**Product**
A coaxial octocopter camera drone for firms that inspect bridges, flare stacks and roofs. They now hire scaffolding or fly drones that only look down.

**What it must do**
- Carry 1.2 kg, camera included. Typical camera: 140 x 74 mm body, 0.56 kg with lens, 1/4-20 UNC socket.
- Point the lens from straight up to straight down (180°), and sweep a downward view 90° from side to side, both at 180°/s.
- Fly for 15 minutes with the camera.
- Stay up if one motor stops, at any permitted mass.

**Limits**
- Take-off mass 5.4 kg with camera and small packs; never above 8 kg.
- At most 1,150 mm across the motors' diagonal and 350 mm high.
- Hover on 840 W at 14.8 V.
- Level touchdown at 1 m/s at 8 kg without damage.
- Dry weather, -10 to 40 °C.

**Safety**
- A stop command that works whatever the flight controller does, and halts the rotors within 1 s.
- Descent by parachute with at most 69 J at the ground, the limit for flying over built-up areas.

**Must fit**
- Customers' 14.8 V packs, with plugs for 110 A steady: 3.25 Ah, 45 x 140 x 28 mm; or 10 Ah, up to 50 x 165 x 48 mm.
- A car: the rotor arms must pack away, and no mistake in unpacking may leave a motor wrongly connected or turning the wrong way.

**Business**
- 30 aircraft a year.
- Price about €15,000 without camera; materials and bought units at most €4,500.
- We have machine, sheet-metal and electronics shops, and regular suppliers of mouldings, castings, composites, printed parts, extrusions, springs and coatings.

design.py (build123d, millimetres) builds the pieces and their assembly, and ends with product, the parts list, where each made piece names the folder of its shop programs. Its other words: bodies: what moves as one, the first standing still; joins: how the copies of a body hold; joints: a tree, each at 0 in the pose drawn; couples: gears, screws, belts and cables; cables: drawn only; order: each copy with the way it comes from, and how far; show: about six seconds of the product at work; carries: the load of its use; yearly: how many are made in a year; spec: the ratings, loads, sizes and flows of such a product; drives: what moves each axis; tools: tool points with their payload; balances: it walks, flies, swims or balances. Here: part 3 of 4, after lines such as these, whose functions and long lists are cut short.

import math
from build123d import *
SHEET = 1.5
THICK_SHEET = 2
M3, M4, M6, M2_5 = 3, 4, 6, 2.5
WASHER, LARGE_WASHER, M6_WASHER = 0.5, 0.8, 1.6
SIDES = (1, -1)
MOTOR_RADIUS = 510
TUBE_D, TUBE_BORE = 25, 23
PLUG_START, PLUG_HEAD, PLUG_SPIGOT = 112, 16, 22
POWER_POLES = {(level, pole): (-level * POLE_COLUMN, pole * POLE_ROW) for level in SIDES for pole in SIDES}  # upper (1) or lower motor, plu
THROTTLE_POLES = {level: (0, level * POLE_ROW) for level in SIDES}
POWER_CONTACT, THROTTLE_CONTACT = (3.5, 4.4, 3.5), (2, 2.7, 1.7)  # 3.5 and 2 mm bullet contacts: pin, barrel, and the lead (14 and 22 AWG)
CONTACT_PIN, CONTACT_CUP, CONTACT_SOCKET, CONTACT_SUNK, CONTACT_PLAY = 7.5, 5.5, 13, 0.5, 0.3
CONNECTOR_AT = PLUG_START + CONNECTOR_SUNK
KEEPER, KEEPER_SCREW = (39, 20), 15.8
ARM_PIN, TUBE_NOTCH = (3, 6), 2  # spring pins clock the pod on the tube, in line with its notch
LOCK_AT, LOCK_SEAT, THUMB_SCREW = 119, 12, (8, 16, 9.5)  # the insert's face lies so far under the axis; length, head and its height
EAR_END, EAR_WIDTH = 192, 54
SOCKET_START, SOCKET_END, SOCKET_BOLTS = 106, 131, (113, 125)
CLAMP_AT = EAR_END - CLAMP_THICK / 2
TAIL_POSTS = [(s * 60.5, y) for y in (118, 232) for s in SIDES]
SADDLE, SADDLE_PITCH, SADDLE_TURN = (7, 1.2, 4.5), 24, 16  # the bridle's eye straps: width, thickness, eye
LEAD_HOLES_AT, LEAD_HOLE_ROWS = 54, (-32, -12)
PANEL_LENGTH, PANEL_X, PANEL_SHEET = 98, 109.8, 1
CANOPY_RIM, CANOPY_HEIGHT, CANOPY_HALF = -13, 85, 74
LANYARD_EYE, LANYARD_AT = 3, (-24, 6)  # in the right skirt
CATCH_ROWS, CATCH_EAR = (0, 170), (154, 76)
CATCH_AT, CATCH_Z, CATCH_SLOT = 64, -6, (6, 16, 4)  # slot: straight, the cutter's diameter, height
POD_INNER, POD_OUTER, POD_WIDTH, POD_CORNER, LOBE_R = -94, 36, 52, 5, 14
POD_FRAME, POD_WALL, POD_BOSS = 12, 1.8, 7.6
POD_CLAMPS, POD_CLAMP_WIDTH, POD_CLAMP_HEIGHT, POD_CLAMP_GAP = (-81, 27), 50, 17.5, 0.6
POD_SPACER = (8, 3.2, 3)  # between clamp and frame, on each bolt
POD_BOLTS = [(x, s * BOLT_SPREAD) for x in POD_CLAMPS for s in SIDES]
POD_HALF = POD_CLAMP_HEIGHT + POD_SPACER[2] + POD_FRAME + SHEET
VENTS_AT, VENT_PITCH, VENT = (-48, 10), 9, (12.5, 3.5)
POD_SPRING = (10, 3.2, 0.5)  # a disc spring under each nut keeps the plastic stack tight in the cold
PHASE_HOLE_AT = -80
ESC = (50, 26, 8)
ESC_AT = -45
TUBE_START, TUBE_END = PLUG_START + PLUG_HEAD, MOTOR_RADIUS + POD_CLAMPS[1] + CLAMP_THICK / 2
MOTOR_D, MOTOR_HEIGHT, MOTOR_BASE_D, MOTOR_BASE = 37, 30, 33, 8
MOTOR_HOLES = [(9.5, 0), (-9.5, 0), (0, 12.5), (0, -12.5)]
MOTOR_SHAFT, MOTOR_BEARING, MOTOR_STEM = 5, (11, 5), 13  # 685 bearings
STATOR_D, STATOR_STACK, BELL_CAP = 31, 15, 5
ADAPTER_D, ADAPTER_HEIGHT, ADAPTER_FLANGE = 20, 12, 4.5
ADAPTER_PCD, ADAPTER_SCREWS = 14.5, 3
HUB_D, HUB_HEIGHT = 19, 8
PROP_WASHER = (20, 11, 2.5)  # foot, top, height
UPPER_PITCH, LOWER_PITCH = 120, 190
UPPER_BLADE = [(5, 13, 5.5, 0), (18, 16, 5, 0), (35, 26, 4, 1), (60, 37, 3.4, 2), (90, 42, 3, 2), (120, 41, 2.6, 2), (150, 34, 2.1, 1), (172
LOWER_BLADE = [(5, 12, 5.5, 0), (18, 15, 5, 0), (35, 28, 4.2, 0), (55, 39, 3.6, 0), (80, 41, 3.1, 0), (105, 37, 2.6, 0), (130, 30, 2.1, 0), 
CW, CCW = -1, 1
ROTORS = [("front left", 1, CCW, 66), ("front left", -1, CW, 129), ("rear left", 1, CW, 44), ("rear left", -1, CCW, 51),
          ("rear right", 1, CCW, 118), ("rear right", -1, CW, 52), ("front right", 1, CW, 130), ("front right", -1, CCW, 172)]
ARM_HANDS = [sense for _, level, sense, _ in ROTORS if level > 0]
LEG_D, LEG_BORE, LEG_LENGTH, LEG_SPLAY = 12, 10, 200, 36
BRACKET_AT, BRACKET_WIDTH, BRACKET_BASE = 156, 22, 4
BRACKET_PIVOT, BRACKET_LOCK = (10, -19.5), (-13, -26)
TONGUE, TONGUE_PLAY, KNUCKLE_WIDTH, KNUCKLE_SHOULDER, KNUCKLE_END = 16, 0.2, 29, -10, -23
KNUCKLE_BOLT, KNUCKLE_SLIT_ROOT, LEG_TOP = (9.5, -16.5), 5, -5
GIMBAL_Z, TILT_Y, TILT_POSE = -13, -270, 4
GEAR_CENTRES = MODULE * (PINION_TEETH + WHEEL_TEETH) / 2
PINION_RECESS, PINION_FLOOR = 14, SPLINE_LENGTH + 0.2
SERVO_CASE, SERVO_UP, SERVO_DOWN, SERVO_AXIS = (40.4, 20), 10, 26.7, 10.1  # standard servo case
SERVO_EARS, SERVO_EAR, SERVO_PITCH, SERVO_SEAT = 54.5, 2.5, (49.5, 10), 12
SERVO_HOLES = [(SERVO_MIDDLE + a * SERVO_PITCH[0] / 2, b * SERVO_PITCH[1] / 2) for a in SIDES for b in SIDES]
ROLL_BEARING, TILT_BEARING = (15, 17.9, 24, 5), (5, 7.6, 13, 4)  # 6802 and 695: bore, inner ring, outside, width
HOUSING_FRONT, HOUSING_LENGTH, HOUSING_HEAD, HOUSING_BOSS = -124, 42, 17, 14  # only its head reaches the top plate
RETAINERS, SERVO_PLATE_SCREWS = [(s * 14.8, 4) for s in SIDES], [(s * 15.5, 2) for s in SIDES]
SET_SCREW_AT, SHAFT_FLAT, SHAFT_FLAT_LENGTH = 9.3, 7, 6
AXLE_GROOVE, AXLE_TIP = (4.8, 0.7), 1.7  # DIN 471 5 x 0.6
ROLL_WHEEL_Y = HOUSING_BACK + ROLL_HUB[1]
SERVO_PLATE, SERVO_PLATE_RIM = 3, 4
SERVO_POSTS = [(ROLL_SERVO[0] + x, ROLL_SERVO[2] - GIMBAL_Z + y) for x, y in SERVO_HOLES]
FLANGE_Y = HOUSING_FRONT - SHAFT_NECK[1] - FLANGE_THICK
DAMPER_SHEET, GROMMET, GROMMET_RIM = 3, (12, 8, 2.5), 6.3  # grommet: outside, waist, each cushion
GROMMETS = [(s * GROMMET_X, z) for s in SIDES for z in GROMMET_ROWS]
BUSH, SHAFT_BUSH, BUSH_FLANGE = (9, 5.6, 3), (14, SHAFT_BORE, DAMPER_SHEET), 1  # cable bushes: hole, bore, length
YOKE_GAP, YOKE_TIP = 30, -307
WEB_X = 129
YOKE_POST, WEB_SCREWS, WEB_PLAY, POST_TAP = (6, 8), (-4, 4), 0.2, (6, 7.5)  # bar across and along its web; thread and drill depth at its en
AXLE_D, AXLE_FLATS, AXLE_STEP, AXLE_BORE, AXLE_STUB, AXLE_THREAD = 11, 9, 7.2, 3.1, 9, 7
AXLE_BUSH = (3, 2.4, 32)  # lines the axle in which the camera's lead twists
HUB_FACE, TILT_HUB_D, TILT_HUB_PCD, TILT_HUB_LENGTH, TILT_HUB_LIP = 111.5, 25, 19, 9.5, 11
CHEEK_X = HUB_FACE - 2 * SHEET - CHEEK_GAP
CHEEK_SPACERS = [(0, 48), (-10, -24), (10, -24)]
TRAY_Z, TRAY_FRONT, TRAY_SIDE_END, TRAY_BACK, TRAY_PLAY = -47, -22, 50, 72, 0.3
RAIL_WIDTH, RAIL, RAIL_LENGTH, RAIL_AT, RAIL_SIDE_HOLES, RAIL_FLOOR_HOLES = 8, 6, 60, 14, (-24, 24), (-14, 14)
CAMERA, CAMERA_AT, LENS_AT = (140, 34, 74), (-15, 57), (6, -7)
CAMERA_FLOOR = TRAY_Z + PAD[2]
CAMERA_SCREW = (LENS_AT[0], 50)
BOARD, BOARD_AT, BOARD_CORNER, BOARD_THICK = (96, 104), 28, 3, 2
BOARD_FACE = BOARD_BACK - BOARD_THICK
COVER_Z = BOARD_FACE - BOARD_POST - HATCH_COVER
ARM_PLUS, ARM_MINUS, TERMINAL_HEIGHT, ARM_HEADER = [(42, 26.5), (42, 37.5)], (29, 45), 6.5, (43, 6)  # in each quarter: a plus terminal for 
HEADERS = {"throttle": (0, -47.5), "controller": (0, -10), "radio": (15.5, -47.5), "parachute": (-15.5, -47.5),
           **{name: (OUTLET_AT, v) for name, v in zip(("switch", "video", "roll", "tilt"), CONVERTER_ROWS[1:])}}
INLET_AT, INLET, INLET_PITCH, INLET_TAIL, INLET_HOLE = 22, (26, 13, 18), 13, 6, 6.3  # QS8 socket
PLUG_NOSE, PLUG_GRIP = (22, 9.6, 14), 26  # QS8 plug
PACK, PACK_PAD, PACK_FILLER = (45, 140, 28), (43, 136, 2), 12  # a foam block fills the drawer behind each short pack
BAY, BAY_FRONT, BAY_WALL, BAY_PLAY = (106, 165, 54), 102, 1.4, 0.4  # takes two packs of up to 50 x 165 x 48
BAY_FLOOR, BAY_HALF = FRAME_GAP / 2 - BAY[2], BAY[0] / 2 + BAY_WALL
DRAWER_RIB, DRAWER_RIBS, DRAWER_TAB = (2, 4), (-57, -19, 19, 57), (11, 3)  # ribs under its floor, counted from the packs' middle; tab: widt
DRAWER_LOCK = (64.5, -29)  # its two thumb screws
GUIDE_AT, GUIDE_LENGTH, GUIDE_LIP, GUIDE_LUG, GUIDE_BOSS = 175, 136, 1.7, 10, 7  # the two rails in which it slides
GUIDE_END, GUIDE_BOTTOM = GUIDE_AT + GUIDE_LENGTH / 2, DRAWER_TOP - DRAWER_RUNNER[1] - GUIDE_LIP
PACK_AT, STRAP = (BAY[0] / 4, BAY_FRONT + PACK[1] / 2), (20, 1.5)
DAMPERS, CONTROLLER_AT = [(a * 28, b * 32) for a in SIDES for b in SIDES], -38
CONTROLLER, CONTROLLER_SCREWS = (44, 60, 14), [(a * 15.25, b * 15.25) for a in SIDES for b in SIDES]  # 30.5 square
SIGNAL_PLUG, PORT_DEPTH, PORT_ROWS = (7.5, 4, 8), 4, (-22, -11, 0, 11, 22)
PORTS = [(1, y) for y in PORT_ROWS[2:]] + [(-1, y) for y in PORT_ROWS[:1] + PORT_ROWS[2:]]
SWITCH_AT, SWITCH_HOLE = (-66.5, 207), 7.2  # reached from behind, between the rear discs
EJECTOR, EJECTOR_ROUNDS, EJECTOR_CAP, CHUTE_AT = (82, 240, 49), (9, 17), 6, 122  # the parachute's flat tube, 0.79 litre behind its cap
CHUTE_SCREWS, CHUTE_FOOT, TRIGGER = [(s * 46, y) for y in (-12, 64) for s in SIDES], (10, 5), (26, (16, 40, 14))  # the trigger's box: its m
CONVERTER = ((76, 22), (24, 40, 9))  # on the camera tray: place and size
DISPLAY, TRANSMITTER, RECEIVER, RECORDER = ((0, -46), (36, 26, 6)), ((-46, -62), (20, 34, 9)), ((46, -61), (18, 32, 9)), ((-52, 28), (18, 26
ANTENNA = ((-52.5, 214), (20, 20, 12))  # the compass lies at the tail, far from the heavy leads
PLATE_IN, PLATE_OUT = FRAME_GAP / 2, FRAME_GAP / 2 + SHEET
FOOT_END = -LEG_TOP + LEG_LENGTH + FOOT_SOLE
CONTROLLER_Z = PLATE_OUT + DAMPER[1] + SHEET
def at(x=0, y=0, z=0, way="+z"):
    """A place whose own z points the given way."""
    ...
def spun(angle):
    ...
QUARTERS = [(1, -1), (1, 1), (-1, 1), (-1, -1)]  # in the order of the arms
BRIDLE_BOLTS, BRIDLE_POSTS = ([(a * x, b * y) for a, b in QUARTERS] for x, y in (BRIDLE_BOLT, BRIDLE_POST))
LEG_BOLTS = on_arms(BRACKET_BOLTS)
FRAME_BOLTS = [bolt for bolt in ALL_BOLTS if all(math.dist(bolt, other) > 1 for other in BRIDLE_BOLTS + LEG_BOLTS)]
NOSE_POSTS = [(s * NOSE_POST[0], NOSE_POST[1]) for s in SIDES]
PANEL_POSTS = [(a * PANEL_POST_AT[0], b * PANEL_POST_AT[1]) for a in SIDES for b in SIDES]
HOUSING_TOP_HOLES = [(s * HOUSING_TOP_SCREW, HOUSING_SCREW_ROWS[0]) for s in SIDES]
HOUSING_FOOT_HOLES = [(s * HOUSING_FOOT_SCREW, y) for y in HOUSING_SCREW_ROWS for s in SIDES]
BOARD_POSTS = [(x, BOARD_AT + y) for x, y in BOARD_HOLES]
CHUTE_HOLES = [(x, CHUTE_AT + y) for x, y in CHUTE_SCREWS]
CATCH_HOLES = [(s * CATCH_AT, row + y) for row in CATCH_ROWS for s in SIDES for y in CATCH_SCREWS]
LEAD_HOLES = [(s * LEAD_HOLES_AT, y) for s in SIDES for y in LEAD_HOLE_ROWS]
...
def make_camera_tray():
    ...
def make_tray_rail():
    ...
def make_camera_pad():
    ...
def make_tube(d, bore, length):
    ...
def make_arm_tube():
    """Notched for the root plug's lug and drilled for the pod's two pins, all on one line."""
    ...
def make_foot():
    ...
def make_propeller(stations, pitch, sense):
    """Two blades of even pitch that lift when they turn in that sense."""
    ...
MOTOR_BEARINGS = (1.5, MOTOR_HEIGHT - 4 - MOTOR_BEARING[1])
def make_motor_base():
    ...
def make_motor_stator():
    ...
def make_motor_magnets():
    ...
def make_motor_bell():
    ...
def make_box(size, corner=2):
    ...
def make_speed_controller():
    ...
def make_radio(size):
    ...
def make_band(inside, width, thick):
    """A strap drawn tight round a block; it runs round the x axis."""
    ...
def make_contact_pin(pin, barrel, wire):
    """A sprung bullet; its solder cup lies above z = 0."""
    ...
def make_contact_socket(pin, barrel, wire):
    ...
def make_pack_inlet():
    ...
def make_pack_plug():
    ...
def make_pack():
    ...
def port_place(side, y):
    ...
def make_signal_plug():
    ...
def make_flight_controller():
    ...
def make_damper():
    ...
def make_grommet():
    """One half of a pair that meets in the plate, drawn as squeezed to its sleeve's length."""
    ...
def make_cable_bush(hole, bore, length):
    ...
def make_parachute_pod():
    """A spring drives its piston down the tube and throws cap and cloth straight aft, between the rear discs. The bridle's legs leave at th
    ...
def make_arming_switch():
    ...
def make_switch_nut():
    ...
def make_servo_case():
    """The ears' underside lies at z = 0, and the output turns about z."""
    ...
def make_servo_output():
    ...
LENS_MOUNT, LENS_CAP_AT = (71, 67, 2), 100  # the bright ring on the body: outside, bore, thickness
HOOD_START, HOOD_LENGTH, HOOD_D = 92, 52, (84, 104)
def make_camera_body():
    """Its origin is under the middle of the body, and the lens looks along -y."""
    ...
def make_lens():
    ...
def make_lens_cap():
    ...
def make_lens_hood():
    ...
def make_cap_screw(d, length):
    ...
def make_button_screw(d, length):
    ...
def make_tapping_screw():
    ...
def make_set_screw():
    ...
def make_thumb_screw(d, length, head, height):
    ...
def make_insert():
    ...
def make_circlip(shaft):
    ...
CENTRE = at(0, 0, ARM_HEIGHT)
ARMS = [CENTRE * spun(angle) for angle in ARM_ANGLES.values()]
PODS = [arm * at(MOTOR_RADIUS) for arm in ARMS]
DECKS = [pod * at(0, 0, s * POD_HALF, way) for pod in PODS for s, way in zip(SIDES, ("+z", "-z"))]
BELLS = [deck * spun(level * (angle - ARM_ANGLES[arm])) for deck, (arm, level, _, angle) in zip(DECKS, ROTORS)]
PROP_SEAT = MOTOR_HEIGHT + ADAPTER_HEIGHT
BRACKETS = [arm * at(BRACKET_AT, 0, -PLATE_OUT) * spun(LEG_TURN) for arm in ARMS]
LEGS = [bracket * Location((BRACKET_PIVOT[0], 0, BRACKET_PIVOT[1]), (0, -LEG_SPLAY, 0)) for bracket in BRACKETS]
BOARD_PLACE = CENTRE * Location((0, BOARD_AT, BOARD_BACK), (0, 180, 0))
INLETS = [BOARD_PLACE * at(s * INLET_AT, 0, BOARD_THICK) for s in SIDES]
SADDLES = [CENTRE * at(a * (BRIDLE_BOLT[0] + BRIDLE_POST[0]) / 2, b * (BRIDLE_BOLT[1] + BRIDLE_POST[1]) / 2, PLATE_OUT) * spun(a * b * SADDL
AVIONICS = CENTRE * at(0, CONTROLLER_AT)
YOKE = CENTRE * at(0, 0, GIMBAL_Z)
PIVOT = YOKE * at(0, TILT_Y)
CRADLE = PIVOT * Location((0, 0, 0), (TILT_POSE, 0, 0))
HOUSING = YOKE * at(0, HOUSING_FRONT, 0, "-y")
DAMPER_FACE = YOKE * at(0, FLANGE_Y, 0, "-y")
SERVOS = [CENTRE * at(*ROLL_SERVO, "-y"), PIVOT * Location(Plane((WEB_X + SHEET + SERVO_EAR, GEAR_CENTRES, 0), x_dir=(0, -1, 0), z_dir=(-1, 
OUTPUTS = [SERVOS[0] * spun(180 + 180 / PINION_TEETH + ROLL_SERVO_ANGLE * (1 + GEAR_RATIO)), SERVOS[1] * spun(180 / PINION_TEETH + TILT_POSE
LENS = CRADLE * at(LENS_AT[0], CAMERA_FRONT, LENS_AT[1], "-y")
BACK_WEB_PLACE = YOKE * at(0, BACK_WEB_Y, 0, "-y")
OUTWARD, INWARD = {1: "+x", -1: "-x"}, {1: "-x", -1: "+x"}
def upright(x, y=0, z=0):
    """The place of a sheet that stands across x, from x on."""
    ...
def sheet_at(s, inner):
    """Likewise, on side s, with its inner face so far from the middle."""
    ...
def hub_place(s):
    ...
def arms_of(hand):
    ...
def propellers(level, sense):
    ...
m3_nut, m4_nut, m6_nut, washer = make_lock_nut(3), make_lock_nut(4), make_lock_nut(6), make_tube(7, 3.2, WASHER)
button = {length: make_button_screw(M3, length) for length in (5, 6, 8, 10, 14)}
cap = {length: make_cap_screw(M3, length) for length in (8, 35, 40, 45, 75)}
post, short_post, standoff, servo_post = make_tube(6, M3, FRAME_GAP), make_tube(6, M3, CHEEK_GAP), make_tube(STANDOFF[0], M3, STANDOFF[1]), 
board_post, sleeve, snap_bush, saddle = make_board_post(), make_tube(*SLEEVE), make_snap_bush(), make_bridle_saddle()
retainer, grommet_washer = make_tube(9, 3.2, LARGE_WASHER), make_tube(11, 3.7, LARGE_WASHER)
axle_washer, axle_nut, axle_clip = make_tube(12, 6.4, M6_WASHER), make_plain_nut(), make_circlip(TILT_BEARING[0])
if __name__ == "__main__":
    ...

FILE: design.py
    strap, pack_pad, inlet = make_band((PACK[0], PACK[2] + PACK_PAD[2] + BAY_WALL), *STRAP), make_pack_pad(), make_pack_inlet()
    pack_rail, filler = make_pack_rail(), make_pack_filler()
    side_panel, panel_post, root_clamp, keeper, catch = make_side_panel(), make_panel_post(), make_root_clamp(), make_socket_keeper(), make_canopy_catch()
    block, block_cw, plug, plug_cw = make_socket_block(), make_socket_block_cw(), make_root_plug(), make_root_plug_cw()
    arm_tube, collar, arm_pin, pod_spring, pod_spacer = make_arm_tube(), make_stop_collar(), make_tube(ARM_PIN[0], 1.8, ARM_PIN[1]), make_tube(*POD_SPRING), make_tube(*POD_SPACER)
    arm_socket, thumb_screw, insert = make_arm_socket(), make_thumb_screw(M4, *THUMB_SCREW), make_insert()
    power_pin, throttle_pin = make_contact_pin(*POWER_CONTACT), make_contact_pin(*THROTTLE_CONTACT)
    power_socket, throttle_socket = make_contact_socket(*POWER_CONTACT), make_contact_socket(*THROTTLE_CONTACT)
    motor_plate, pod_frame, pod_clamp = make_motor_plate(), make_pod_frame(), make_pod_clamp()
    motor_base, stator, magnets, bell_cap = make_motor_base(), make_motor_stator(), make_motor_magnets(), make_motor_bell()
    motor_bearing = make_tube(MOTOR_BEARING[0], MOTOR_SHAFT + 0.06, MOTOR_BEARING[1])
    esc, tie = make_speed_controller(), make_band((ESC[1], ESC[2] + SHEET), 2.5, 1)
    adapter, prop_washer, adapter_screw = make_propeller_adapter(), make_propeller_washer(), make_cap_screw(M2_5, 8)

    upper = {sense: make_propeller(UPPER_BLADE, UPPER_PITCH, sense) for sense in (CW, CCW)}
    lower = {sense: make_propeller(LOWER_BLADE, LOWER_PITCH, sense) for sense in (CW, CCW)}
    bracket, knuckle, leg_tube, foot, leg_bolt = make_leg_bracket(), make_leg_knuckle(), make_tube(LEG_D, LEG_BORE, LEG_LENGTH), make_foot(), make_button_screw(M4, 30)
    servo_case, servo_output, pinion, yoke_post = make_servo_case(), make_servo_output(), make_pinion(), make_yoke_post()
    roll_inner, roll_outer = make_tube(ROLL_BEARING[1], ROLL_BEARING[0], ROLL_BEARING[3]), make_tube(ROLL_BEARING[2], ROLL_BEARING[1] + 0.1, ROLL_BEARING[3])
    tilt_inner, tilt_outer = make_tube(TILT_BEARING[1], TILT_BEARING[0], TILT_BEARING[3]), make_tube(TILT_BEARING[2], TILT_BEARING[1] + 0.1, TILT_BEARING[3])
    corner_web, axle, grommet = make_corner_web(), make_tilt_axle(), make_grommet()
    hanger, cheek, rail = make_hanger(), make_cheek(), make_tray_rail()
    pack, pack_plug, signal_plug, damper, tapping_screw = make_pack(), make_pack_plug(), make_signal_plug(), make_damper(), make_tapping_screw()
    roll_seats = (-HOUSING_LENGTH, -ROLL_BEARING[3])
    bearing_x = HUB_FACE + TILT_HUB_LENGTH - TILT_BEARING[3]

    assembly = Compound(children=[
        CENTRE * at(z=-PLATE_OUT) * make_bottom_plate(),  # Bottom plate-1
        CENTRE * at(z=PLATE_IN) * make_top_plate(),  # Top plate-1
        *[CENTRE * spun(angle) * upright(PANEL_X) * side_panel for angle in (0, 180)],  # Side panel
        *[CENTRE * at(x, y) * Location((0, 0, 0), (0 if y > 0 else 180, 0 if x > 0 else 180, 0)) * panel_post for x, y in PANEL_POSTS],  # Panel post
        *[arm * block for arm in arms_of(CCW)],  # Socket block
        *[arm * block_cw for arm in arms_of(CW)],  # Socket block CW
        *[arm * at(CONNECTOR_AT, way="-x") * arm_socket for arm in ARMS],  # Arm socket
        *[arm * at(CONNECTOR_AT - CONTACT_SUNK, y, z, "-x") * power_socket for arm in ARMS for y, z in POWER_POLES.values()],  # Power socket
        *[arm * at(CONNECTOR_AT - CONTACT_SUNK, y, z, "-x") * throttle_socket for arm in ARMS for y, z in THROTTLE_POLES.values()],  # Throttle socket
        *[arm * upright(SOCKET_START - SHEET) * keeper for arm in ARMS],  # Socket keeper
        *[arm * at(SOCKET_START - SHEET, s * KEEPER_SCREW, 0, "-x") * tapping_screw for arm in ARMS for s in SIDES],  # Keeper screw
        *[arm * at(CLAMP_AT) * root_clamp for arm in ARMS],  # Root clamp
        *[CENTRE * at(x, y, PLATE_OUT) * cap[40] for x, y in FRAME_BOLTS],  # Frame bolt
        *[place * saddle for place in SADDLES],  # Bridle saddle
        *[CENTRE * at(x, y, PLATE_OUT + SADDLE[1]) * cap[40] for x, y in BRIDLE_BOLTS],  # Bridle bolt
        *[CENTRE * at(x, y, PLATE_OUT + SADDLE[1]) * button[10] for x, y in BRIDLE_POSTS],  # Bridle screw
        *[CENTRE * at(x, y, -PLATE_OUT, "-z") * m3_nut for x, y in FRAME_BOLTS + BRIDLE_BOLTS],  # Frame nut
        *[CENTRE * at(x, y, -PLATE_IN) * post for x, y in NOSE_POSTS + BRIDLE_POSTS + TAIL_POSTS],  # Frame post
        *[CENTRE * at(x, y, -PLATE_OUT, "-z") * button[8] for x, y in NOSE_POSTS + BRIDLE_POSTS + HOUSING_FOOT_HOLES],  # Belly screw
        *[CENTRE * at(x, y, PLATE_OUT) * cap[8] for x, y in NOSE_POSTS],  # Deck screw
        *[CENTRE * at(x, y, PLATE_OUT) * button[8] for x, y in TAIL_POSTS],  # Tail screw
        *[CENTRE * at(x, y, PLATE_OUT) * cap[8] for x, y in HOUSING_TOP_HOLES],  # Housing screw
        CENTRE * make_canopy(),  # Canopy-1
        *[CENTRE * at(0, row) * spun(angle) * at(CATCH_AT, 0, -PLATE_IN) * catch for row in CATCH_ROWS for angle in (0, 180)],  # Canopy catch
        *[CENTRE * at(x, y, -PLATE_OUT, "-z") * tapping_screw for x, y in CATCH_HOLES],  # Catch screw

        BOARD_PLACE * make_power_board(),  # Power board-1
        *[CENTRE * at(x, y, PLATE_OUT, "-z") * standoff for x, y in BOARD_POSTS],  # Board standoff
        *[CENTRE * at(x, y, BOARD_FACE, "-z") * board_post for x, y in BOARD_POSTS],  # Board post
        CENTRE * at(0, BOARD_AT, COVER_Z) * make_hatch_cover(),  # Hatch cover-1
        *[CENTRE * at(x, y, COVER_Z, "-z") * button[6] for x, y in BOARD_POSTS],  # Board screw
        *[place * snap_bush for place in [deck * at(PHASE_HOLE_AT) for deck in DECKS] + [CENTRE * at(x, y, PLATE_OUT) for x, y in LEAD_HOLES]],  # Snap bush
        CENTRE * at(*SWITCH_AT, -PLATE_OUT, "-z") * make_arming_switch(),  # Arming switch-1
        CENTRE * at(*SWITCH_AT, -PLATE_OUT, "-z") * make_switch_nut(),  # Switch nut-1
        *[place * inlet for place in INLETS],  # Pack inlet
        *[place * at(z=INLET[2]) * pack_plug for place in INLETS],  # Pack plug
        CENTRE * make_pack_tray(),  # Pack tray-1
        *[CENTRE * at(0, GUIDE_AT) * spun(angle) * pack_rail for angle in (0, 180)],  # Pack rail
        *[CENTRE * at(x, y, GUIDE_BOTTOM, "-z") * button[14] for x, y in TAIL_POSTS],  # Pack rail screw
        *[CENTRE * at(s * DRAWER_LOCK[0], GUIDE_END, DRAWER_LOCK[1], "+y") * insert for s in SIDES],  # Rail insert
        *[CENTRE * at(s * DRAWER_LOCK[0], GUIDE_END + DRAWER_TAB[1], DRAWER_LOCK[1], "+y") * thumb_screw for s in SIDES],  # Pack tray screw
        *[CENTRE * at(s * PACK_AT[0], BAY_FRONT + (PACK[1] + BAY[1]) / 2, BAY_FLOOR) * filler for s in SIDES],  # Pack filler
        *[CENTRE * at(s * PACK_AT[0], PACK_AT[1], BAY_FLOOR) * pack_pad for s in SIDES],  # Pack pad
        *[CENTRE * at(s * PACK_AT[0], PACK_AT[1], BAY_FLOOR + PACK_PAD[2]) * pack for s in SIDES],  # Battery pack
        *[CENTRE * at(s * PACK_AT[0], PACK_AT[1], BAY_FLOOR + (PACK[2] + PACK_PAD[2] - BAY_WALL) / 2) * spun(90) * strap for s in SIDES],  # Pack strap
        *[AVIONICS * at(x, y, PLATE_OUT) * damper for x, y in DAMPERS],  # Damper
        *[AVIONICS * at(x, y, z, way) * button[5] for z, way in ((PLATE_IN, "-z"), (CONTROLLER_Z, "+z")) for x, y in DAMPERS],  # Damper screw
        AVIONICS * at(z=CONTROLLER_Z - SHEET) * make_controller_plate(),  # Controller plate-1
        AVIONICS * at(z=CONTROLLER_Z) * make_flight_controller(),  # Flight controller-1
        *[AVIONICS * at(z=CONTROLLER_Z) * port_place(s, y) * signal_plug for s, y in PORTS],  # Signal plug
        *[AVIONICS * at(x, y, CONTROLLER_Z - SHEET, "-z") * button[6] for x, y in CONTROLLER_SCREWS],  # Controller screw
        CENTRE * at(*ANTENNA[0], PLATE_OUT) * make_box(ANTENNA[1]),  # Satellite antenna-1
        CENTRE * at(*DISPLAY[0], PLATE_OUT) * make_box(DISPLAY[1]),  # Display module-1
        CENTRE * at(*TRANSMITTER[0], PLATE_OUT) * make_radio(TRANSMITTER[1]),  # Video transmitter-1
        CENTRE * at(*RECEIVER[0], PLATE_OUT) * make_radio(RECEIVER[1]),  # Radio receiver-1
        CENTRE * at(*RECORDER[0], PLATE_OUT) * make_box(RECORDER[1]),  # Flight recorder-1
        CENTRE * at(0, CHUTE_AT, PLATE_OUT) * make_parachute_pod(),  # Parachute pod-1
        *[CENTRE * at(x, y, PLATE_IN, "-z") * button[6] for x, y in CHUTE_HOLES],  # Parachute screw

        *[arm * at(TUBE_START, way="+x") * arm_tube for arm in ARMS],  # Arm tube
        *[arm * at(PLUG_START, way="+x") * plug for arm in arms_of(CCW)],  # Root plug
        *[arm * at(PLUG_START, way="+x") * plug_cw for arm in arms_of(CW)],  # Root plug CW
        *[arm * at(LOCK_AT, 0, -LOCK_SEAT, "-z") * insert for arm in ARMS],  # Plug insert
        *[pod * at(x, 0, -TUBE_BORE / 2, "-z") * arm_pin for pod in PODS for x in POD_CLAMPS],  # Pod pin
        *[arm * at(CONNECTOR_AT, y, z, "+x") * power_pin for arm in ARMS for y, z in POWER_POLES.values()],  # Power pin
        *[arm * at(CONNECTOR_AT, y, z, "+x") * throttle_pin for arm in ARMS for y, z in THROTTLE_POLES.values()],  # Throttle pin
        *[arm * at(EAR_END, way="+x") * collar for arm in ARMS],  # Stop collar
        *[arm * at(LOCK_AT, 0, -PLATE_OUT, "-z") * thumb_screw for arm in ARMS],  # Arm lock screw
        *[pod * at(x, way=way) * pod_clamp for pod in PODS for way in ("+z", "-z") for x in POD_CLAMPS],  # Pod clamp
        *[deck * at(x, y, POD_CLAMP_HEIGHT - POD_HALF) * pod_spacer for deck in DECKS for x, y in POD_BOLTS],  # Pod spacer
        *[deck * at(z=-SHEET - POD_FRAME) * pod_frame for deck in DECKS],  # Pod frame
        *[deck * at(z=-SHEET) * motor_plate for deck in DECKS],  # Motor plate
        *[pod * at(x, y, POD_HALF) * cap[75] for pod in PODS for x, y in POD_BOLTS],  # Pod bolt
        *[pod * at(x, y, -POD_HALF, "-z") * pod_spring for pod in PODS for x, y in POD_BOLTS],  # Pod washer
        *[pod * at(x, y, -POD_HALF - POD_SPRING[2], "-z") * m3_nut for pod in PODS for x, y in POD_BOLTS],  # Pod nut
        *[deck * at(ESC_AT, 0, -SHEET, "-z") * esc for deck in DECKS],  # Speed controller
        *[deck * at(VENTS_AT[0], 0, -(ESC[2] + SHEET) / 2) * tie for deck in DECKS],  # Cable tie
        *[deck * motor_base for deck in DECKS],  # Motor base
        *[deck * at(z=MOTOR_BASE + STATOR_STACK / 2 + 1) * stator for deck in DECKS],  # Motor stator
        *[deck * at(z=z) * motor_bearing for deck in DECKS for z in MOTOR_BEARINGS],  # Motor bearing
        *[deck * at(x, y, -SHEET, "-z") * button[6] for deck in DECKS for x, y in MOTOR_HOLES],  # Motor screw
        *[bell * bell_cap for bell in BELLS],  # Motor bell
        *[bell * magnets for bell in BELLS],  # Motor magnet ring
        *[bell * at(z=MOTOR_HEIGHT) * adapter for bell in BELLS],  # Propeller adapter
        *[bell * at(x, y, MOTOR_HEIGHT + ADAPTER_FLANGE) * adapter_screw for bell in BELLS for x, y in ADAPTER_HOLES],  # Adapter screw
        *[place * upper[CW] for place in propellers(1, CW)],  # Upper propeller CW
        *[place * upper[CCW] for place in propellers(1, CCW)],  # Upper propeller CCW
        *[place * lower[CW] for place in propellers(-1, CW)],  # Lower propeller CW
        *[place * lower[CCW] for place in propellers(-1, CCW)],  # Lower propeller CCW
        *[bell * at(z=PROP_SEAT + HUB_HEIGHT) * prop_washer for bell in BELLS],  # Propeller washer
        *[bell * at(z=PROP_SEAT + HUB_HEIGHT + PROP_WASHER[2]) * m6_nut for bell in BELLS],  # Propeller nut

        *[place * bracket for place in BRACKETS],  # Leg bracket
        *[CENTRE * at(x, y, PLATE_OUT) * cap[45] for x, y in LEG_BOLTS],  # Bracket bolt
        *[CENTRE * at(x, y, -PLATE_OUT - BRACKET_BASE, "-z") * m3_nut for x, y in LEG_BOLTS],  # Bracket nut
        *[leg * knuckle for leg in LEGS],  # Leg knuckle
        *[place * at(x, -BRACKET_WIDTH / 2, z, "-y") * leg_bolt for place in BRACKETS for x, z in (BRACKET_PIVOT, BRACKET_LOCK)],  # Leg bolt
        *[place * at(x, BRACKET_WIDTH / 2, z, "+y") * m4_nut for place in BRACKETS for x, z in (BRACKET_PIVOT, BRACKET_LOCK)],  # Leg nut
        *[leg * at(KNUCKLE_BOLT[0], -KNUCKLE_WIDTH / 2, KNUCKLE_BOLT[1], "-y") * cap[35] for leg in LEGS],  # Knuckle bolt
        *[leg * at(KNUCKLE_BOLT[0], KNUCKLE_WIDTH / 2, KNUCKLE_BOLT[1], "+y") * m3_nut for leg in LEGS],  # Knuckle nut
        *[leg * at(z=LEG_TOP - LEG_LENGTH) * leg_tube for leg in LEGS],  # Leg tube
        *[leg * at(z=-FOOT_END) * foot for leg in LEGS],  # Foot

        HOUSING * make_roll_housing(),  # Roll housing-1
        *[HOUSING * at(z=z) * roll_outer for z in roll_seats],  # Roll bearing outer ring
        *[HOUSING * at(z=z) * roll_inner for z in roll_seats],  # Roll bearing inner ring
        HOUSING * at(z=roll_seats[0] + ROLL_BEARING[3]) * make_bearing_spacer(),  # Bearing spacer-1
        *[HOUSING * at(x, y) * retainer for x, y in RETAINERS],  # Retainer washer
        *[HOUSING * at(x, y, LARGE_WASHER) * button[6] for x, y in RETAINERS],  # Retainer screw
        YOKE * at(0, FLANGE_Y, 0, "+y") * make_roll_shaft(),  # Roll shaft-1
        YOKE * at(0, ROLL_WHEEL_Y, 0, "-y") * make_roll_wheel(),  # Roll wheel-1
        YOKE * at(0, ROLL_WHEEL_Y - SET_SCREW_AT, -SHAFT_FLAT - 4, "-z") * make_set_screw(),  # Set screw-1
        YOKE * at(0, FLANGE_Y + GROOVE_AT, 0, "+y") * spun(180) * make_circlip(ROLL_BEARING[0]),  # Circlip-1
        HOUSING * at(z=-HOUSING_LENGTH - SERVO_PLATE) * make_servo_plate(),  # Servo plate-1
        *[HOUSING * at(x, y, -HOUSING_LENGTH - SERVO_PLATE, "-z") * button[8] for x, y in SERVO_PLATE_SCREWS],  # Servo plate screw
        *[HOUSING * at(x, y, -HOUSING_LENGTH - SERVO_PLATE, "-z") * servo_post for x, y in SERVO_POSTS],  # Servo post
        *[HOUSING * at(x, y, -HOUSING_LENGTH) * button[8] for x, y in SERVO_POSTS],  # Servo post screw
        *[servo * servo_case for servo in SERVOS],  # Servo case
        *[output * servo_output for output in OUTPUTS],  # Servo output
        *[output * at(z=SERVO_SEAT) * pinion for output in OUTPUTS],  # Pinion
        *[output * at(z=SERVO_SEAT + PINION_FLOOR) * washer for output in OUTPUTS],  # Pinion washer
        *[output * at(z=SERVO_SEAT + PINION_FLOOR + WASHER) * button[5] for output in OUTPUTS],  # Pinion screw
        *[servo * at(x, y, -WASHER) * washer for servo in SERVOS for x, y in SERVO_HOLES],  # Servo washer
        *[SERVOS[0] * at(x, y, -WASHER, "-z") * button[8] for x, y in SERVO_HOLES],  # Roll servo screw
        *[SERVOS[1] * at(x, y, -WASHER, "-z") * button[10] for x, y in SERVO_HOLES],  # Tilt servo screw
        *[SERVOS[1] * at(x, y, SERVO_EAR + SHEET) * m3_nut for x, y in SERVO_HOLES],  # Tilt servo nut

        DAMPER_FACE * make_damper_plate(),  # Damper plate-1
        *[DAMPER_FACE * at(x, y, DAMPER_SHEET) * button[8] for x, y in FLANGE_HOLES],  # Flange screw
        *[DAMPER_FACE * at(x, y, z, way) * grommet for z, way in ((DAMPER_SHEET, "+z"), (0, "-z")) for x, y in GROMMETS],  # Grommet
        *[DAMPER_FACE * at(x, y, -GROMMET[2]) * sleeve for x, y in GROMMETS],  # Grommet sleeve
        *[DAMPER_FACE * at(x, y, -GROMMET[2], "-z") * grommet_washer for x, y in GROMMETS],  # Grommet washer
        *[DAMPER_FACE * at(x, y, -GROMMET[2] - LARGE_WASHER, "-z") * button[14] for x, y in GROMMETS],  # Grommet screw
        YOKE * at(z=YOKE_GAP / 2) * make_yoke_plate(),  # Yoke plate-1
        YOKE * at(z=-YOKE_GAP / 2 - SHEET) * make_lower_yoke_plate(),  # Lower yoke plate-1
        BACK_WEB_PLACE * make_back_web(),  # Back web-1
        *[YOKE * web[0] * corner_web for web in WEBS[:2]],  # Corner web
        YOKE * WEBS[2][0] * make_servo_web(),  # Servo web-1
        YOKE * WEBS[3][0] * make_idle_web(),  # Idle web-1
        *[YOKE * place * yoke_post for place in POST_PLACES],  # Yoke post
        *[YOKE * web * (at(x, y, SHEET) if face < 0 else at(x, y, 0, "-z")) * button[6] for web, face, posts, _ in WEBS for x in posts for y in WEB_SCREWS],  # Web screw
        *[YOKE * at(x, y, s * (YOKE_GAP / 2 + SHEET), way) * button[6] for s, way in ((-1, "-z"), (1, "+z")) for x, y in YOKE_SCREWS],  # Yoke screw
        *[PIVOT * at(s * (WEB_X + AXLE_STUB), way=INWARD[s]) * axle for s in SIDES],  # Tilt axle
        PIVOT * at(WEB_X + AXLE_STUB + 0.5, way="-x") * make_tube(*AXLE_BUSH),  # Axle bush-1
        *[PIVOT * at(s * (WEB_X + SHEET), way=OUTWARD[s]) * axle_washer for s in SIDES],  # Axle washer
        *[PIVOT * at(s * (WEB_X + SHEET + M6_WASHER), way=OUTWARD[s]) * axle_nut for s in SIDES],  # Axle nut
        *[PIVOT * at(s * (bearing_x - AXLE_GROOVE[1]), way=OUTWARD[s]) * axle_clip for s in SIDES],  # Axle circlip
        *[PIVOT * at(s * bearing_x, way=OUTWARD[s]) * tilt_inner for s in SIDES],  # Tilt bearing inner ring
        *[PIVOT * at(s * bearing_x, way=OUTWARD[s]) * tilt_outer for s in SIDES],  # Tilt bearing outer ring

        CRADLE * hub_place(1) * make_tilt_wheel(),  # Tilt wheel-1
        CRADLE * hub_place(-1) * make_tilt_hub(),  # Tilt hub-1
        *[CRADLE * sheet_at(s, HUB_FACE - SHEET) * hanger for s in SIDES],  # Hanger
        *[CRADLE * hub_place(s) * at(x, y, -SHEET, "-z") * button[8] for s in SIDES for x, y in TILT_HUB_HOLES],  # Hub screw
        *[CRADLE * at(s * (CHEEK_X + SHEET), y, z, OUTWARD[s]) * short_post for s in SIDES for y, z in CHEEK_SPACERS],  # Cheek spacer
        *[CRADLE * at(s * HUB_FACE, y, z, OUTWARD[s]) * button[6] for s in SIDES for y, z in CHEEK_SPACERS],  # Hanger screw
        *[CRADLE * at(s * CHEEK_X, y, z, INWARD[s]) * button[6] for s in SIDES for y, z in CHEEK_SPACERS],  # Cheek screw
        *[CRADLE * sheet_at(s, CHEEK_X) * cheek for s in SIDES],  # Cheek
        DAMPER_FACE * at(z=DAMPER_SHEET) * make_cable_bush(*SHAFT_BUSH),  # Shaft bush-1
        CRADLE * at(CHEEK_X, way="-x") * make_cable_bush(*BUSH),  # Cable bush-1
        *[CRADLE * at(s * (CHEEK_X - RAIL_WIDTH / 2), RAIL_AT, TRAY_Z + RAIL / 2) * rail for s in SIDES],  # Tray rail
        *[CRADLE * at(s * (CHEEK_X + SHEET), RAIL_AT + y, TRAY_Z + RAIL / 2, OUTWARD[s]) * button[6] for s in SIDES for y in RAIL_SIDE_HOLES],  # Rail screw
        CRADLE * at(z=TRAY_Z - THICK_SHEET) * make_camera_tray(),  # Camera tray-1
        *[CRADLE * at(x, y, TRAY_Z - THICK_SHEET, "-z") * button[8] for x, y in TRAY_HOLES],  # Tray screw
        CRADLE * at(*CONVERTER[0], TRAY_Z) * make_box(CONVERTER[1]),  # Video converter-1
        CRADLE * at(CAMERA_AT[0], CAMERA_AT[1] - 2, TRAY_Z) * make_camera_pad(),  # Camera pad-1
        CRADLE * at(*CAMERA_SCREW, TRAY_Z - THICK_SHEET, "-z") * make_thumb_screw(6.35, 10, 18, 5),  # Camera screw-1
        CRADLE * at(*CAMERA_AT, CAMERA_FLOOR) * make_camera_body(),  # Camera body-1
        LENS * make_tube(*LENS_MOUNT),  # Lens mount-1
        LENS * make_lens(),  # Lens-1
        LENS * at(z=LENS_CAP_AT) * make_lens_cap(),  # Lens cap-1
        LENS * at(z=HOOD_START) * make_lens_hood(),  # Lens hood-1
    ])


# ---------------------------------------------------------------- Leads
SLEEVES = {"red": "#b01c28", "black": "#18181a", "blue": "#1f5c9c", "yellow": "#c8b038", "white": "#e4e4e0", "orange": "#c8601c", "brown": "#6a3c1e"}


def lead(d, colour, *stretches, bend=3.3):
    """A lead through the corners of (body, place, corners) stretches, each corner bent to so many diameters."""
    corners = [(body, (place * Location(point)).position) for body, place, points in stretches for point in points]
    stops = [(corners[0][0], corners[0][1], corners[1][1] - corners[0][1])]
    for (_, before), (body, corner), (_, after) in zip(corners, corners[1:], corners[2:]):
        come, go = (corner - before).normalized(), (after - corner).normalized()
        half = math.radians(come.get_angle(go)) / 2
        reach = bend * d * math.tan(half)
        if half < 0.2:
            stops.append((body, corner, come + go))
            continue
        crown = corner + (go - come).normalized() * bend * d * (1 / math.cos(half) - 1)
        stops += [(body, corner - come * reach, come), (body, crown, come + go), (body, corner + go * reach, go)]
    stops.append((corners[-1][0], corners[-1][1], corners[-1][1] - corners[-2][1]))
    stops = [stop for stop, following in zip(stops, stops[1:]) if (stop[1] - following[1]).length > 1] + stops[-1:]
    return {"d": d, "finish": f"{SLEEVES[colour]} plastic", "through": [[body, [round(v, 2) for v in point], [round(v, 3) for v in way.normalized()]] for body, point, way in stops]}


def frame_lead(d, colour, *points, place=CENTRE, bend=3.3):
    return lead(d, colour, ("frame", place, points), bend=bend)

def cores(colours, *stretches):
    """Thin cores, side by side."""
    shifts = [0.8 * (k - (len(colours) - 1) / 2) for k in range(len(colours))]
    return [lead(1.1, colour, *[(body, Pos(shift, shift, shift) * place, points) for body, place, points in stretches], bend=4) for shift, colour in zip(shifts, colours)]


def under_board(u, v, z=BOARD_FACE):
    """The point in the frame under a place on the power board."""
    return -u, BOARD_AT + v, z


def into_header(u, v, z=-9):
    return [under_board(u, v, z), under_board(u, v)]


POLES = ((1, "red"), (-1, "black"))
SERVO_CORES, VIDEO_CORES = ("brown", "red", "orange"), ("brown", "black")  # ground, supply and pulse; supply with shutter, and the screened video with the return
PORT_X, PORT_Z = CONTROLLER[0] / 2 - PORT_DEPTH + SIGNAL_PLUG[2], CONTROLLER_Z + CONTROLLER[2] / 2
ROWS = [CONTROLLER_AT + y for y in PORT_ROWS]
SOCKET_CUPS, PLUG_CUPS = CONNECTOR_AT - CONTACT_SUNK - CONTACT_SOCKET, CONNECTOR_AT + CONTACT_CUP
ESC_Z, ESC_IN, ESC_OUT = POD_HALF - 6, ESC_AT + ESC[0] / 2, ESC_AT - ESC[0] / 2
TILT_LEAD_X = WEB_X + SHEET + SERVO_EAR + SERVO_DOWN - 4
PLUG_END, LUG_Z = BOARD_FACE - INLET[2] - PLUG_GRIP, BOARD_FACE - TERMINAL_HEIGHT - 2.5
HOLE_X, (FORE_HOLE, AFT_HOLE) = LEAD_HOLES_AT, LEAD_HOLE_ROWS
EJECTOR_SIDE, EJECTOR_MOUTH, DECK_Z = EJECTOR[0] / 2, CHUTE_AT + EJECTOR[1] / 2 - EJECTOR_CAP, PLATE_OUT + 3
TRIGGER_FRONT = CHUTE_AT - EJECTOR[1] / 2 + TRIGGER[0] - TRIGGER[1][1] / 2
POWER_LEAD, THROTTLE_LEAD = POWER_CONTACT[2], THROTTLE_CONTACT[2]
# The ways from the board to a left arm's socket, for the rear (1) and the front arm: the points between, and the radius at which the lead comes into line with its pole.
# Feeds are listed by column and pole, throttle leads by motor; the right arms' ways are their mirror images, which leaves plus on top.
FEED_WAYS = {1: {(-1, 1): ([], 88), (1, 1): ([], 92), (-1, -1): ([(41, 75, -8), (53, 66, -7.5)], 94), (1, -1): ([(43, 79, -3)], 92)},
             -1: {(-1, 1): ([(48.5, -8, 1)], 64), (1, 1): ([], 64), (-1, -1): ([(48.5, -22, -5)], 64), (1, -1): ([(42, -31, -3.5)], 64)}}
THROTTLE_WAYS = {1: {1: ([(51, 40, -3), (54, 54, 7.5), (63.5, 63.5, 7.5)], 97), -1: ([(54, 38, -5), (57, 50, -11), (65, 65, -11)], 96)},
                 -1: {1: ([(52, 20, -3), (60, 8, 7.5), (60, -50, 7.5), (63, -63, 7.5)], 97), -1: ([(53.5, 19.5, -9), (58.4, 10, -8), (58.4, -10, -8), (58.4, -50, -8), (62, -62, -8)], 96)}}


def to_pole(arm, radius, pole):
    return "frame", arm, [(x, *pole) for x in (radius, SOCKET_CUPS)]


def feed(arm, a, b, column, pole, colour):
    """From a terminal in the quarter a, b to the pole of the same sign. The two minus lugs lie back to back."""
    way, radius = FEED_WAYS[b][column, pole]
    u, v = ARM_PLUS[column > 0] if pole > 0 else ARM_MINUS
    lug = (u, BOARD_AT + b * v, LUG_Z - POWER_LEAD * (pole < 0 and column < 0))
    return lead(POWER_LEAD, colour, ("frame", CENTRE, [(a * x, y, z) for x, y, z in [lug] + way]), to_pole(arm, radius, POWER_POLES[-a * b * column, pole]), bend=3.1)


def throttle_feed(arm, a, b, level):
    way, radius = THROTTLE_WAYS[b][level]
    header = into_header(-ARM_HEADER[0], b * ARM_HEADER[1] + level, -6 + 3 * level)[::-1]
    return lead(THROTTLE_LEAD, "white", ("frame", CENTRE, [(a * x, y, z) for x, y, z in header + way]), to_pole(arm, radius, THROTTLE_POLES[level]), bend=3.1)


def pod_lead(arm, d, colour, level, pole):
    """The six make a quarter turn in the tube, which brings each motor's column to its own deck."""
    (y, z), loop = pole, MOTOR_RADIUS + 44
    turn = [(PLUG_CUPS, y, z), (EAR_END, y, z), (MOTOR_RADIUS + POD_INNER, z, -y)]
    side, low = (z, -y) if y else (0, level * d)
    return frame_lead(d, colour, *turn, (MOTOR_RADIUS, side, low), (loop, side, low), (loop, side, level * ESC_Z), (MOTOR_RADIUS + ESC_IN, side, level * ESC_Z), place=arm,
                      bend=(ESC_Z - abs(low)) / 2 / d)


# The pack leads hang in a loop, which gives way when a plug is pulled. Plus lies outboard on both sides, so that their fields cancel.
pack_leads = [frame_lead(6.3, colour, *[(s * x, y, z) for x, y, z in ((INLET_AT + pole * INLET_PITCH / 2, BOARD_AT, PLUG_END), (INLET_AT + pole * INLET_PITCH / 2, BOARD_AT, PLUG_END - 20),
                                                                     (INLET_AT + pole * 3.5, 62, PLUG_END - 20), (PACK_AT[0] + pole * 3.5, 92, -27), (PACK_AT[0] + pole * 3.5, BAY_FRONT, -27))], bend=3.1)
              for s in SIDES for pole, colour in POLES]
# Each feed ends in a ring lug on its terminal; lugs and terminal screws are left out
arm_feeds = [feed(arm, a, b, column, pole, colour) for arm, (a, b) in zip(ARMS, QUARTERS) for column in SIDES for pole, colour in POLES]
throttle_leads = [
    frame_lead(3, "white", (-PORT_X, ROWS[4], PORT_Z), (-HOLE_X, AFT_HOLE - 1, PORT_Z), (-HOLE_X, AFT_HOLE - 1, -11), *into_header(*HEADERS["throttle"], -11), bend=3.1),
    *[throttle_feed(arm, a, b, level) for arm, (a, b) in zip(ARMS, QUARTERS) for level in SIDES],
]
pod_leads = [pod_lead(arm, d, colour, level, pole) for arm in ARMS for level in SIDES
             for d, colour, pole in ((POWER_LEAD, "red", POWER_POLES[level, 1]), (POWER_LEAD, "black" if level > 0 else "blue", POWER_POLES[level, -1]), (THROTTLE_LEAD, "yellow", THROTTLE_POLES[level]))]
phase_leads = [frame_lead(3.5, colour, (ESC_OUT, y, -7.5), (ESC_OUT - 11, y, -7.5), (ESC_OUT - 11, y, 14.5), (-62, y, 14.5), (-38, y, 4), (0.5 - MOTOR_BASE_D / 2, y, 4), place=deck, bend=3.14)
               for deck in DECKS for y, colour in ((-3.6, "black"), (0, "blue"), (3.6, "black"))]
avionics_leads = [
    frame_lead(3, "red", (PORT_X, ROWS[4], PORT_Z), (HOLE_X - 1, AFT_HOLE - 2, PORT_Z), (HOLE_X - 1, AFT_HOLE - 2, -11), (30, 8, -11), *into_header(*HEADERS["controller"], -11), bend=3.1),
    frame_lead(2, "black", (PORT_X, ROWS[2], PORT_Z), (43, ROWS[2] + 1, PORT_Z), (43, ROWS[2] + 1, 21), (43, RECEIVER[0][1] + RECEIVER[1][1] / 2, 21), bend=3),
    frame_lead(2, "black", (-PORT_X, ROWS[3], PORT_Z), (-42, ROWS[3], PORT_Z), (-42, -16, 27), (-46, 4, DECK_Z), (-46, RECORDER[0][1] - RECORDER[1][1] / 2, DECK_Z)),
    frame_lead(2, "black", (-PORT_X, ROWS[2], PORT_Z), (-38, ROWS[2], PORT_Z), (-38, -22, 25), *[(-EJECTOR_SIDE - 1.5, y, 25) for y in (0, 192)], (-48, 198, 25), (-48, ANTENNA[0][1] - ANTENNA[1][1] / 2, 25)),
    frame_lead(2, "black", (-PORT_X, ROWS[0], PORT_Z), (-33.5, ROWS[0], PORT_Z - 1), (-33.5, -81, PORT_Z - 9), (-10, -81, DECK_Z), (-10, DISPLAY[0][1] - DISPLAY[1][1] / 2, DECK_Z), bend=3),
    frame_lead(2, "red", *into_header(*HEADERS["video"], -6)[::-1], (-5.5, 44, -6), (-5.5, 0, -6), (-22, -26, -8), (2 - HOLE_X, FORE_HOLE, -9), (2 - HOLE_X, FORE_HOLE, 23),
               (2 - HOLE_X, TRANSMITTER[0][1] + TRANSMITTER[1][1] / 2, 23)),
    frame_lead(2, "yellow", (DISPLAY[0][0] - DISPLAY[1][0] / 2, -52, DECK_Z), (TRANSMITTER[0][0] + TRANSMITTER[1][0] / 2, -52, DECK_Z)),
]
stop_leads = [
    frame_lead(2, "black", (*SWITCH_AT, 12 - PLATE_IN), (*SWITCH_AT, 8), (-66.5, 113, 8), (-52, 99, 8), (-37, 94.5, 4), (-30, 86, -12), (-30, 56, -12), *into_header(*HEADERS["switch"], -12)),
    frame_lead(1.5, "orange", (50, TRIGGER_FRONT, 22), (50, -2, 22), (HOLE_X + 1, AFT_HOLE + 2.5, 22), (HOLE_X + 1, AFT_HOLE + 2.5, -8), (50, -12, -13.5), *into_header(*HEADERS["parachute"], -13.5)),
    frame_lead(1.5, "orange", (HOLE_X - 1, RECEIVER[0][1] + RECEIVER[1][1] / 2, 22), (HOLE_X - 1, FORE_HOLE, 22), (HOLE_X - 1, FORE_HOLE, -13), (22, -31, -14), (4, -28, -9.3), *into_header(*HEADERS["radio"], -8)),
    frame_lead(1.5, "brown", (PORT_X, ROWS[3], PORT_Z), (45, ROWS[3], PORT_Z), (45, -16, 26), (45, TRIGGER_FRONT, 26)),
]
# The bridle's legs run from their saddles along the parachute's tube into its mouth. A lanyard keeps the canopy when they have pulled it off.
bridle = [frame_lead(2.5, "yellow", *[(a * x, y, z) for x, y, z in way + [(EJECTOR_SIDE + 1.6, y, z) for y in (130, EJECTOR_MOUTH - 12)] + [(EJECTOR_SIDE, EJECTOR_MOUTH, z)]])
          for a in SIDES for way, z in (([(53.5, 91.4, 18.5), (52.5, 101, 19), (52, 114, 30.5)], 30.5), ([(53.5, -91.4, 18.5), (56, -83, 18.5), (64, -70, DECK_Z), (64, 52, DECK_Z), (45, 76, 33.5)], 33.5))]
lanyard = [frame_lead(1.5, "white", (-CANOPY_HALF, *LANYARD_AT), (-67.1, *LANYARD_AT), (-67.1, LANYARD_AT[0], 20), (-61, -44, 25), (-52, -43, 31.5), (-59, -22, 28), (-59, 60, 27), (-59, 78, 21), (-55, 89, 20.5), bend=3.1)]
# The mount's leads twist on the axes of their joints, and pass the roll shaft with their plugs on. In the tilt axle alone, the crimped contacts go through bare and then click into their housing.
# The ties that hold them to the yoke's posts are left out
mount_leads = [
    *cores(SERVO_CORES, ("frame", SERVOS[0], [(SERVO_AXIS, 0, 4 - SERVO_DOWN), (15.5, 0, 4 - SERVO_DOWN)]),
           ("frame", CENTRE, [(34, -31, -9), (24, -8, -7), (5, 6, -6), (5, 50, -6), *into_header(*HEADERS["roll"], -7)])),
    *cores(SERVO_CORES, ("yoke", YOKE, [(TILT_LEAD_X, TILT_Y + GEAR_CENTRES - SERVO_AXIS, 0), (TILT_LEAD_X, -262, 0), (TILT_LEAD_X, -262, -12), (138.5, -213, -12), (134, -198, -4),
                                (118, -185, 3), (93, -161, 3), (72, -161, 3), (60, -152, 3), (1, -150, 2), (1, -110, 2), (1, -60, 2)]),
                ("frame", CENTRE, [(-4, -30, -13), (-5, 6, -13), (-5, 60, -13), *into_header(*HEADERS["tilt"], -11)])),
    lead(3.2, "black", ("cradle", CRADLE, [(CAMERA_AT[0] + CAMERA[0] / 2, 60, -21), (CONVERTER[0][0], 60, -21), (CONVERTER[0][0], 60, TRAY_Z + 4.5),
                                           (CONVERTER[0][0], CONVERTER[0][1] + CONVERTER[1][1] / 2, TRAY_Z + 4.5)]), bend=3.1),
    *cores(VIDEO_CORES, ("cradle", CRADLE, [(80, CONVERTER[0][1] - CONVERTER[1][1] / 2, TRAY_Z + 4.5), (80, -8, TRAY_Z + 4.5), (84, 0, 0), (105, 0, 0)]),
           ("yoke", YOKE, [(125, TILT_Y, 0), (145.5, TILT_Y, 0), (145.5, TILT_Y, -13.2), (134, -240, -13), (134, -198, -13), (118, -185, -9), (93, -161, -3), (72, -161, -3), (60, -151, -3),
                           (-1, -150, -0.6), (-1, -110, -0.6), (-1, -60, -0.6)]),
           ("frame", CENTRE, [(-6, -44, -12), (-2 - HOLE_X, FORE_HOLE - 1, -12), (-2 - HOLE_X, FORE_HOLE - 1, 24), (-36, -38, 24), (-28, -38, DECK_Z), (DISPLAY[0][0] - DISPLAY[1][0] / 2, -38, DECK_Z)])),
]


# ---------------------------------------------------------------- Copies and steps of assembly
def copies(name, count, group=0):
    return [f"{name}-{group * count + k + 1}" for k in range(count)]


def heading(place, way):
    return [round(v, 4) for v in (place * Location(way)).position - place.position]


UP, DOWN, PORT, STARBOARD, FORE, AFT = (0, 0, 1), (0, 0, -1), (1, 0, 0), (-1, 0, 0), (0, -1, 0), (0, 1, 0)


def put(names, way=None, travel=40, place=CENTRE):
    step = {"put": [names] if isinstance(names, str) else names}
    return {**step, "from": heading(place, way), "travel": travel} if way else step


def group(name, *steps):
    return {"group": name, "steps": list(steps)}


def one(name, k):
    return f"{name}-{k + 1}"


def handed(name, k):
    """The copy of a keyed piece that belongs to arm k."""
    return one(name if ARM_HANDS[k] == CCW else f"{name} CW", ARM_HANDS[:k].count(ARM_HANDS[k]))


def propeller_of(k):
    _, level, sense, _ = ROTORS[k]
    return one(f"{'Upper' if level > 0 else 'Lower'} propeller {'CW' if sense == CW else 'CCW'}", sum(rotor[1:3] == (level, sense) for rotor in ROTORS[:k]))


def deck_steps(k):
    motor = [one(part, k) for part in ("Motor base", "Motor stator", "Motor bell", "Motor magnet ring")] + copies("Motor bearing", 2, k)
    return group(f"deck {k + 1}", put(one("Motor plate", k)), put(one("Snap bush", k), UP, 10, DECKS[k]), put(motor, UP, place=DECKS[k]), put(copies("Motor screw", 4, k), DOWN, 15, DECKS[k]),
                 put(one("Speed controller", k), DOWN, 20, DECKS[k]), {"put": [one("Cable tie", k)], "in_place": "tied"}, put(one("Pod frame", k), DOWN, 30, DECKS[k]),
                 put(one("Propeller adapter", k), UP, 20, DECKS[k]), put(copies("Adapter screw", ADAPTER_SCREWS, k), UP, 45, DECKS[k]))


def contacts(kind, k):
    return copies(f"Power {kind}", len(POWER_POLES), k) + copies(f"Throttle {kind}", len(THROTTLE_POLES), k)


def socket_steps(k):
    """The contacts are soldered to their leads and drawn into their chambers from the front, here as in the root plug."""
    arm = ARMS[k]
    return [group(f"connector {k + 1}", put(one("Arm socket", k)), put(contacts("socket", k), PORT, 20, arm)),
            group(f"socket {k + 1}", put(handed("Socket block", k)), put(f"@connector {k + 1}", STARBOARD, 25, arm), put(one("Socket keeper", k), STARBOARD, 10, arm),
                  put(copies("Keeper screw", 2, k), STARBOARD, 15, arm)), put(f"@socket {k + 1}", UP)]


def arm_steps(k):
    arm, clamps, pins = ARMS[k], copies("Pod clamp", 4, k), copies("Pod pin", 2, k)
    return [deck_steps(2 * k), deck_steps(2 * k + 1),
            group(f"plug {k + 1}", put(handed("Root plug", k)), put(one("Plug insert", k), DOWN, 10), put(contacts("pin", k), STARBOARD, 25, arm)),
            *[group(f"pinned {clamp}", put(clamp), put(pin, UP, 20)) for clamp, pin in zip(clamps[2:], pins)],
            group(f"tube {k + 1}", put(one("Arm tube", k)), put(one("Stop collar", k), STARBOARD, 100, arm), put(f"@plug {k + 1}", STARBOARD, 40, arm)),
            group(f"arm {k + 1}", put(f"@deck {2 * k + 1}"), put(copies("Pod bolt", 4, k), UP, 130),  # the pod is stacked on its four bolts
                  put(copies("Pod spacer", 4, 2 * k), DOWN, 70), put(clamps[:2], DOWN, 70), put(f"@tube {k + 1}", DOWN, 60), *[put(f"@pinned {clamp}", DOWN, 50) for clamp in clamps[2:]],
                  put(copies("Pod spacer", 4, 2 * k + 1), DOWN, 30), put(f"@deck {2 * k + 2}", DOWN), put(copies("Pod washer", 4, k), DOWN, 70), put(copies("Pod nut", 4, k), DOWN, 70)),
            put(f"@arm {k + 1}", PORT, 110, arm), put(one("Arm lock screw", k), DOWN, 30)]


def post_steps(k):
    """Screws web k's two posts to it."""
    web, face, _, _ = WEBS[k]
    return [put(copies("Yoke post", 2, k), (0, 0, face), 10, web), put(copies("Web screw", 4, k), (0, 0, -face), 12, web)]


def leg_steps(k):
    leg = LEGS[k]
    return [group(f"leg {k + 1}", put(one("Leg knuckle", k)), put(one("Leg tube", k), DOWN, 40, leg), put(one("Knuckle bolt", k), FORE, 45, leg), put(one("Knuckle nut", k), AFT, 15, leg),
                  put(one("Foot", k), DOWN, 35, leg)),
            put(f"@leg {k + 1}", DOWN, 50), put(copies("Leg bolt", 2, k), FORE, 35, leg), put(copies("Leg nut", 2, k), AFT, 15, leg)]


def bearing(kind, k):
    return [one(f"{kind} bearing outer ring", k), one(f"{kind} bearing inner ring", k)]


def pivot_steps(k, hub):
    out, back = (PORT, STARBOARD)[k], (STARBOARD, PORT)[k]
    return [group(f"hub {k + 1}", put(hub), put(bearing("Tilt", k), out, 15)), put(f"@hub {k + 1}", back, 25), put(one("Axle circlip", k), back, 15)]


def axle_steps(k):
    out, back = (PORT, STARBOARD)[k], (STARBOARD, PORT)[k]
    return [put(one("Tilt axle", k), back, 25), put(one("Axle washer", k), out, 15), put(one("Axle nut", k), out, 15)]


def pinion_steps(k):
    return [put(one(part, k), UP, 15, SERVOS[k]) for part in ("Pinion", "Pinion washer", "Pinion screw")]


def hanger_steps(k):
    out, back = (PORT, STARBOARD)[k], (STARBOARD, PORT)[k]
    return [group(f"hanger {k + 1}", put(one("Hanger", k)), put(copies("Cheek spacer", 3, k), back, 15), put(copies("Hanger screw", 3, k), out, 15)),
            put(f"@hanger {k + 1}", back, 30), put(copies("Hub screw", 3, k), back, 25)]


order = [
    put("Bottom plate-1"),
    put(copies("Canopy catch", 4), UP), put(copies("Catch screw", 8), DOWN, 15),
    put("Arming switch-1", UP), put("Switch nut-1", DOWN, 15),
    put(copies("Frame post", 6), UP), put(copies("Belly screw", 6), DOWN, 15),
    *[step for k in range(4) for step in socket_steps(k)],
    put(copies("Root clamp", 4), UP), put(copies("Panel post", 4), UP), put(copies("Side panel", 2), UP),
    group("top deck", put("Top plate-1"), put(copies("Board standoff", 4), UP, 10), put(copies("Snap bush", 12)[8:], UP, 10),
          put(copies("Frame post", 10)[6:], DOWN), put(copies("Tail screw", 4), UP, 15), put(copies("Damper", 4), UP, 15), put(copies("Damper screw", 4), DOWN, 15),
          put(["Display module-1", "Video transmitter-1", "Radio receiver-1", "Flight recorder-1", "Satellite antenna-1"], UP),
          group("controller", put("Controller plate-1"), put("Flight controller-1", UP, 20), put(copies("Controller screw", 4), DOWN, 15)),
          put("@controller", UP, 30), put(copies("Damper screw", 4, 1), UP, 25)),
    put("@top deck", UP, 50),
    *[put(one("Signal plug", k), (s, 0, 0), 8) for k, (s, _) in enumerate(PORTS)],
    put(copies("Bridle saddle", 4), UP), put(copies("Bridle screw", 4), UP), put(copies("Bridle bolt", 4), UP, 60),
    put(copies("Frame bolt", 4), UP, 60), put(copies("Frame nut", 8), DOWN, 40), put(copies("Deck screw", 2), UP, 20),
    put(copies("Bracket bolt", 16), UP, 60), put(copies("Leg bracket", 4), DOWN), put(copies("Bracket nut", 16), DOWN, 40),
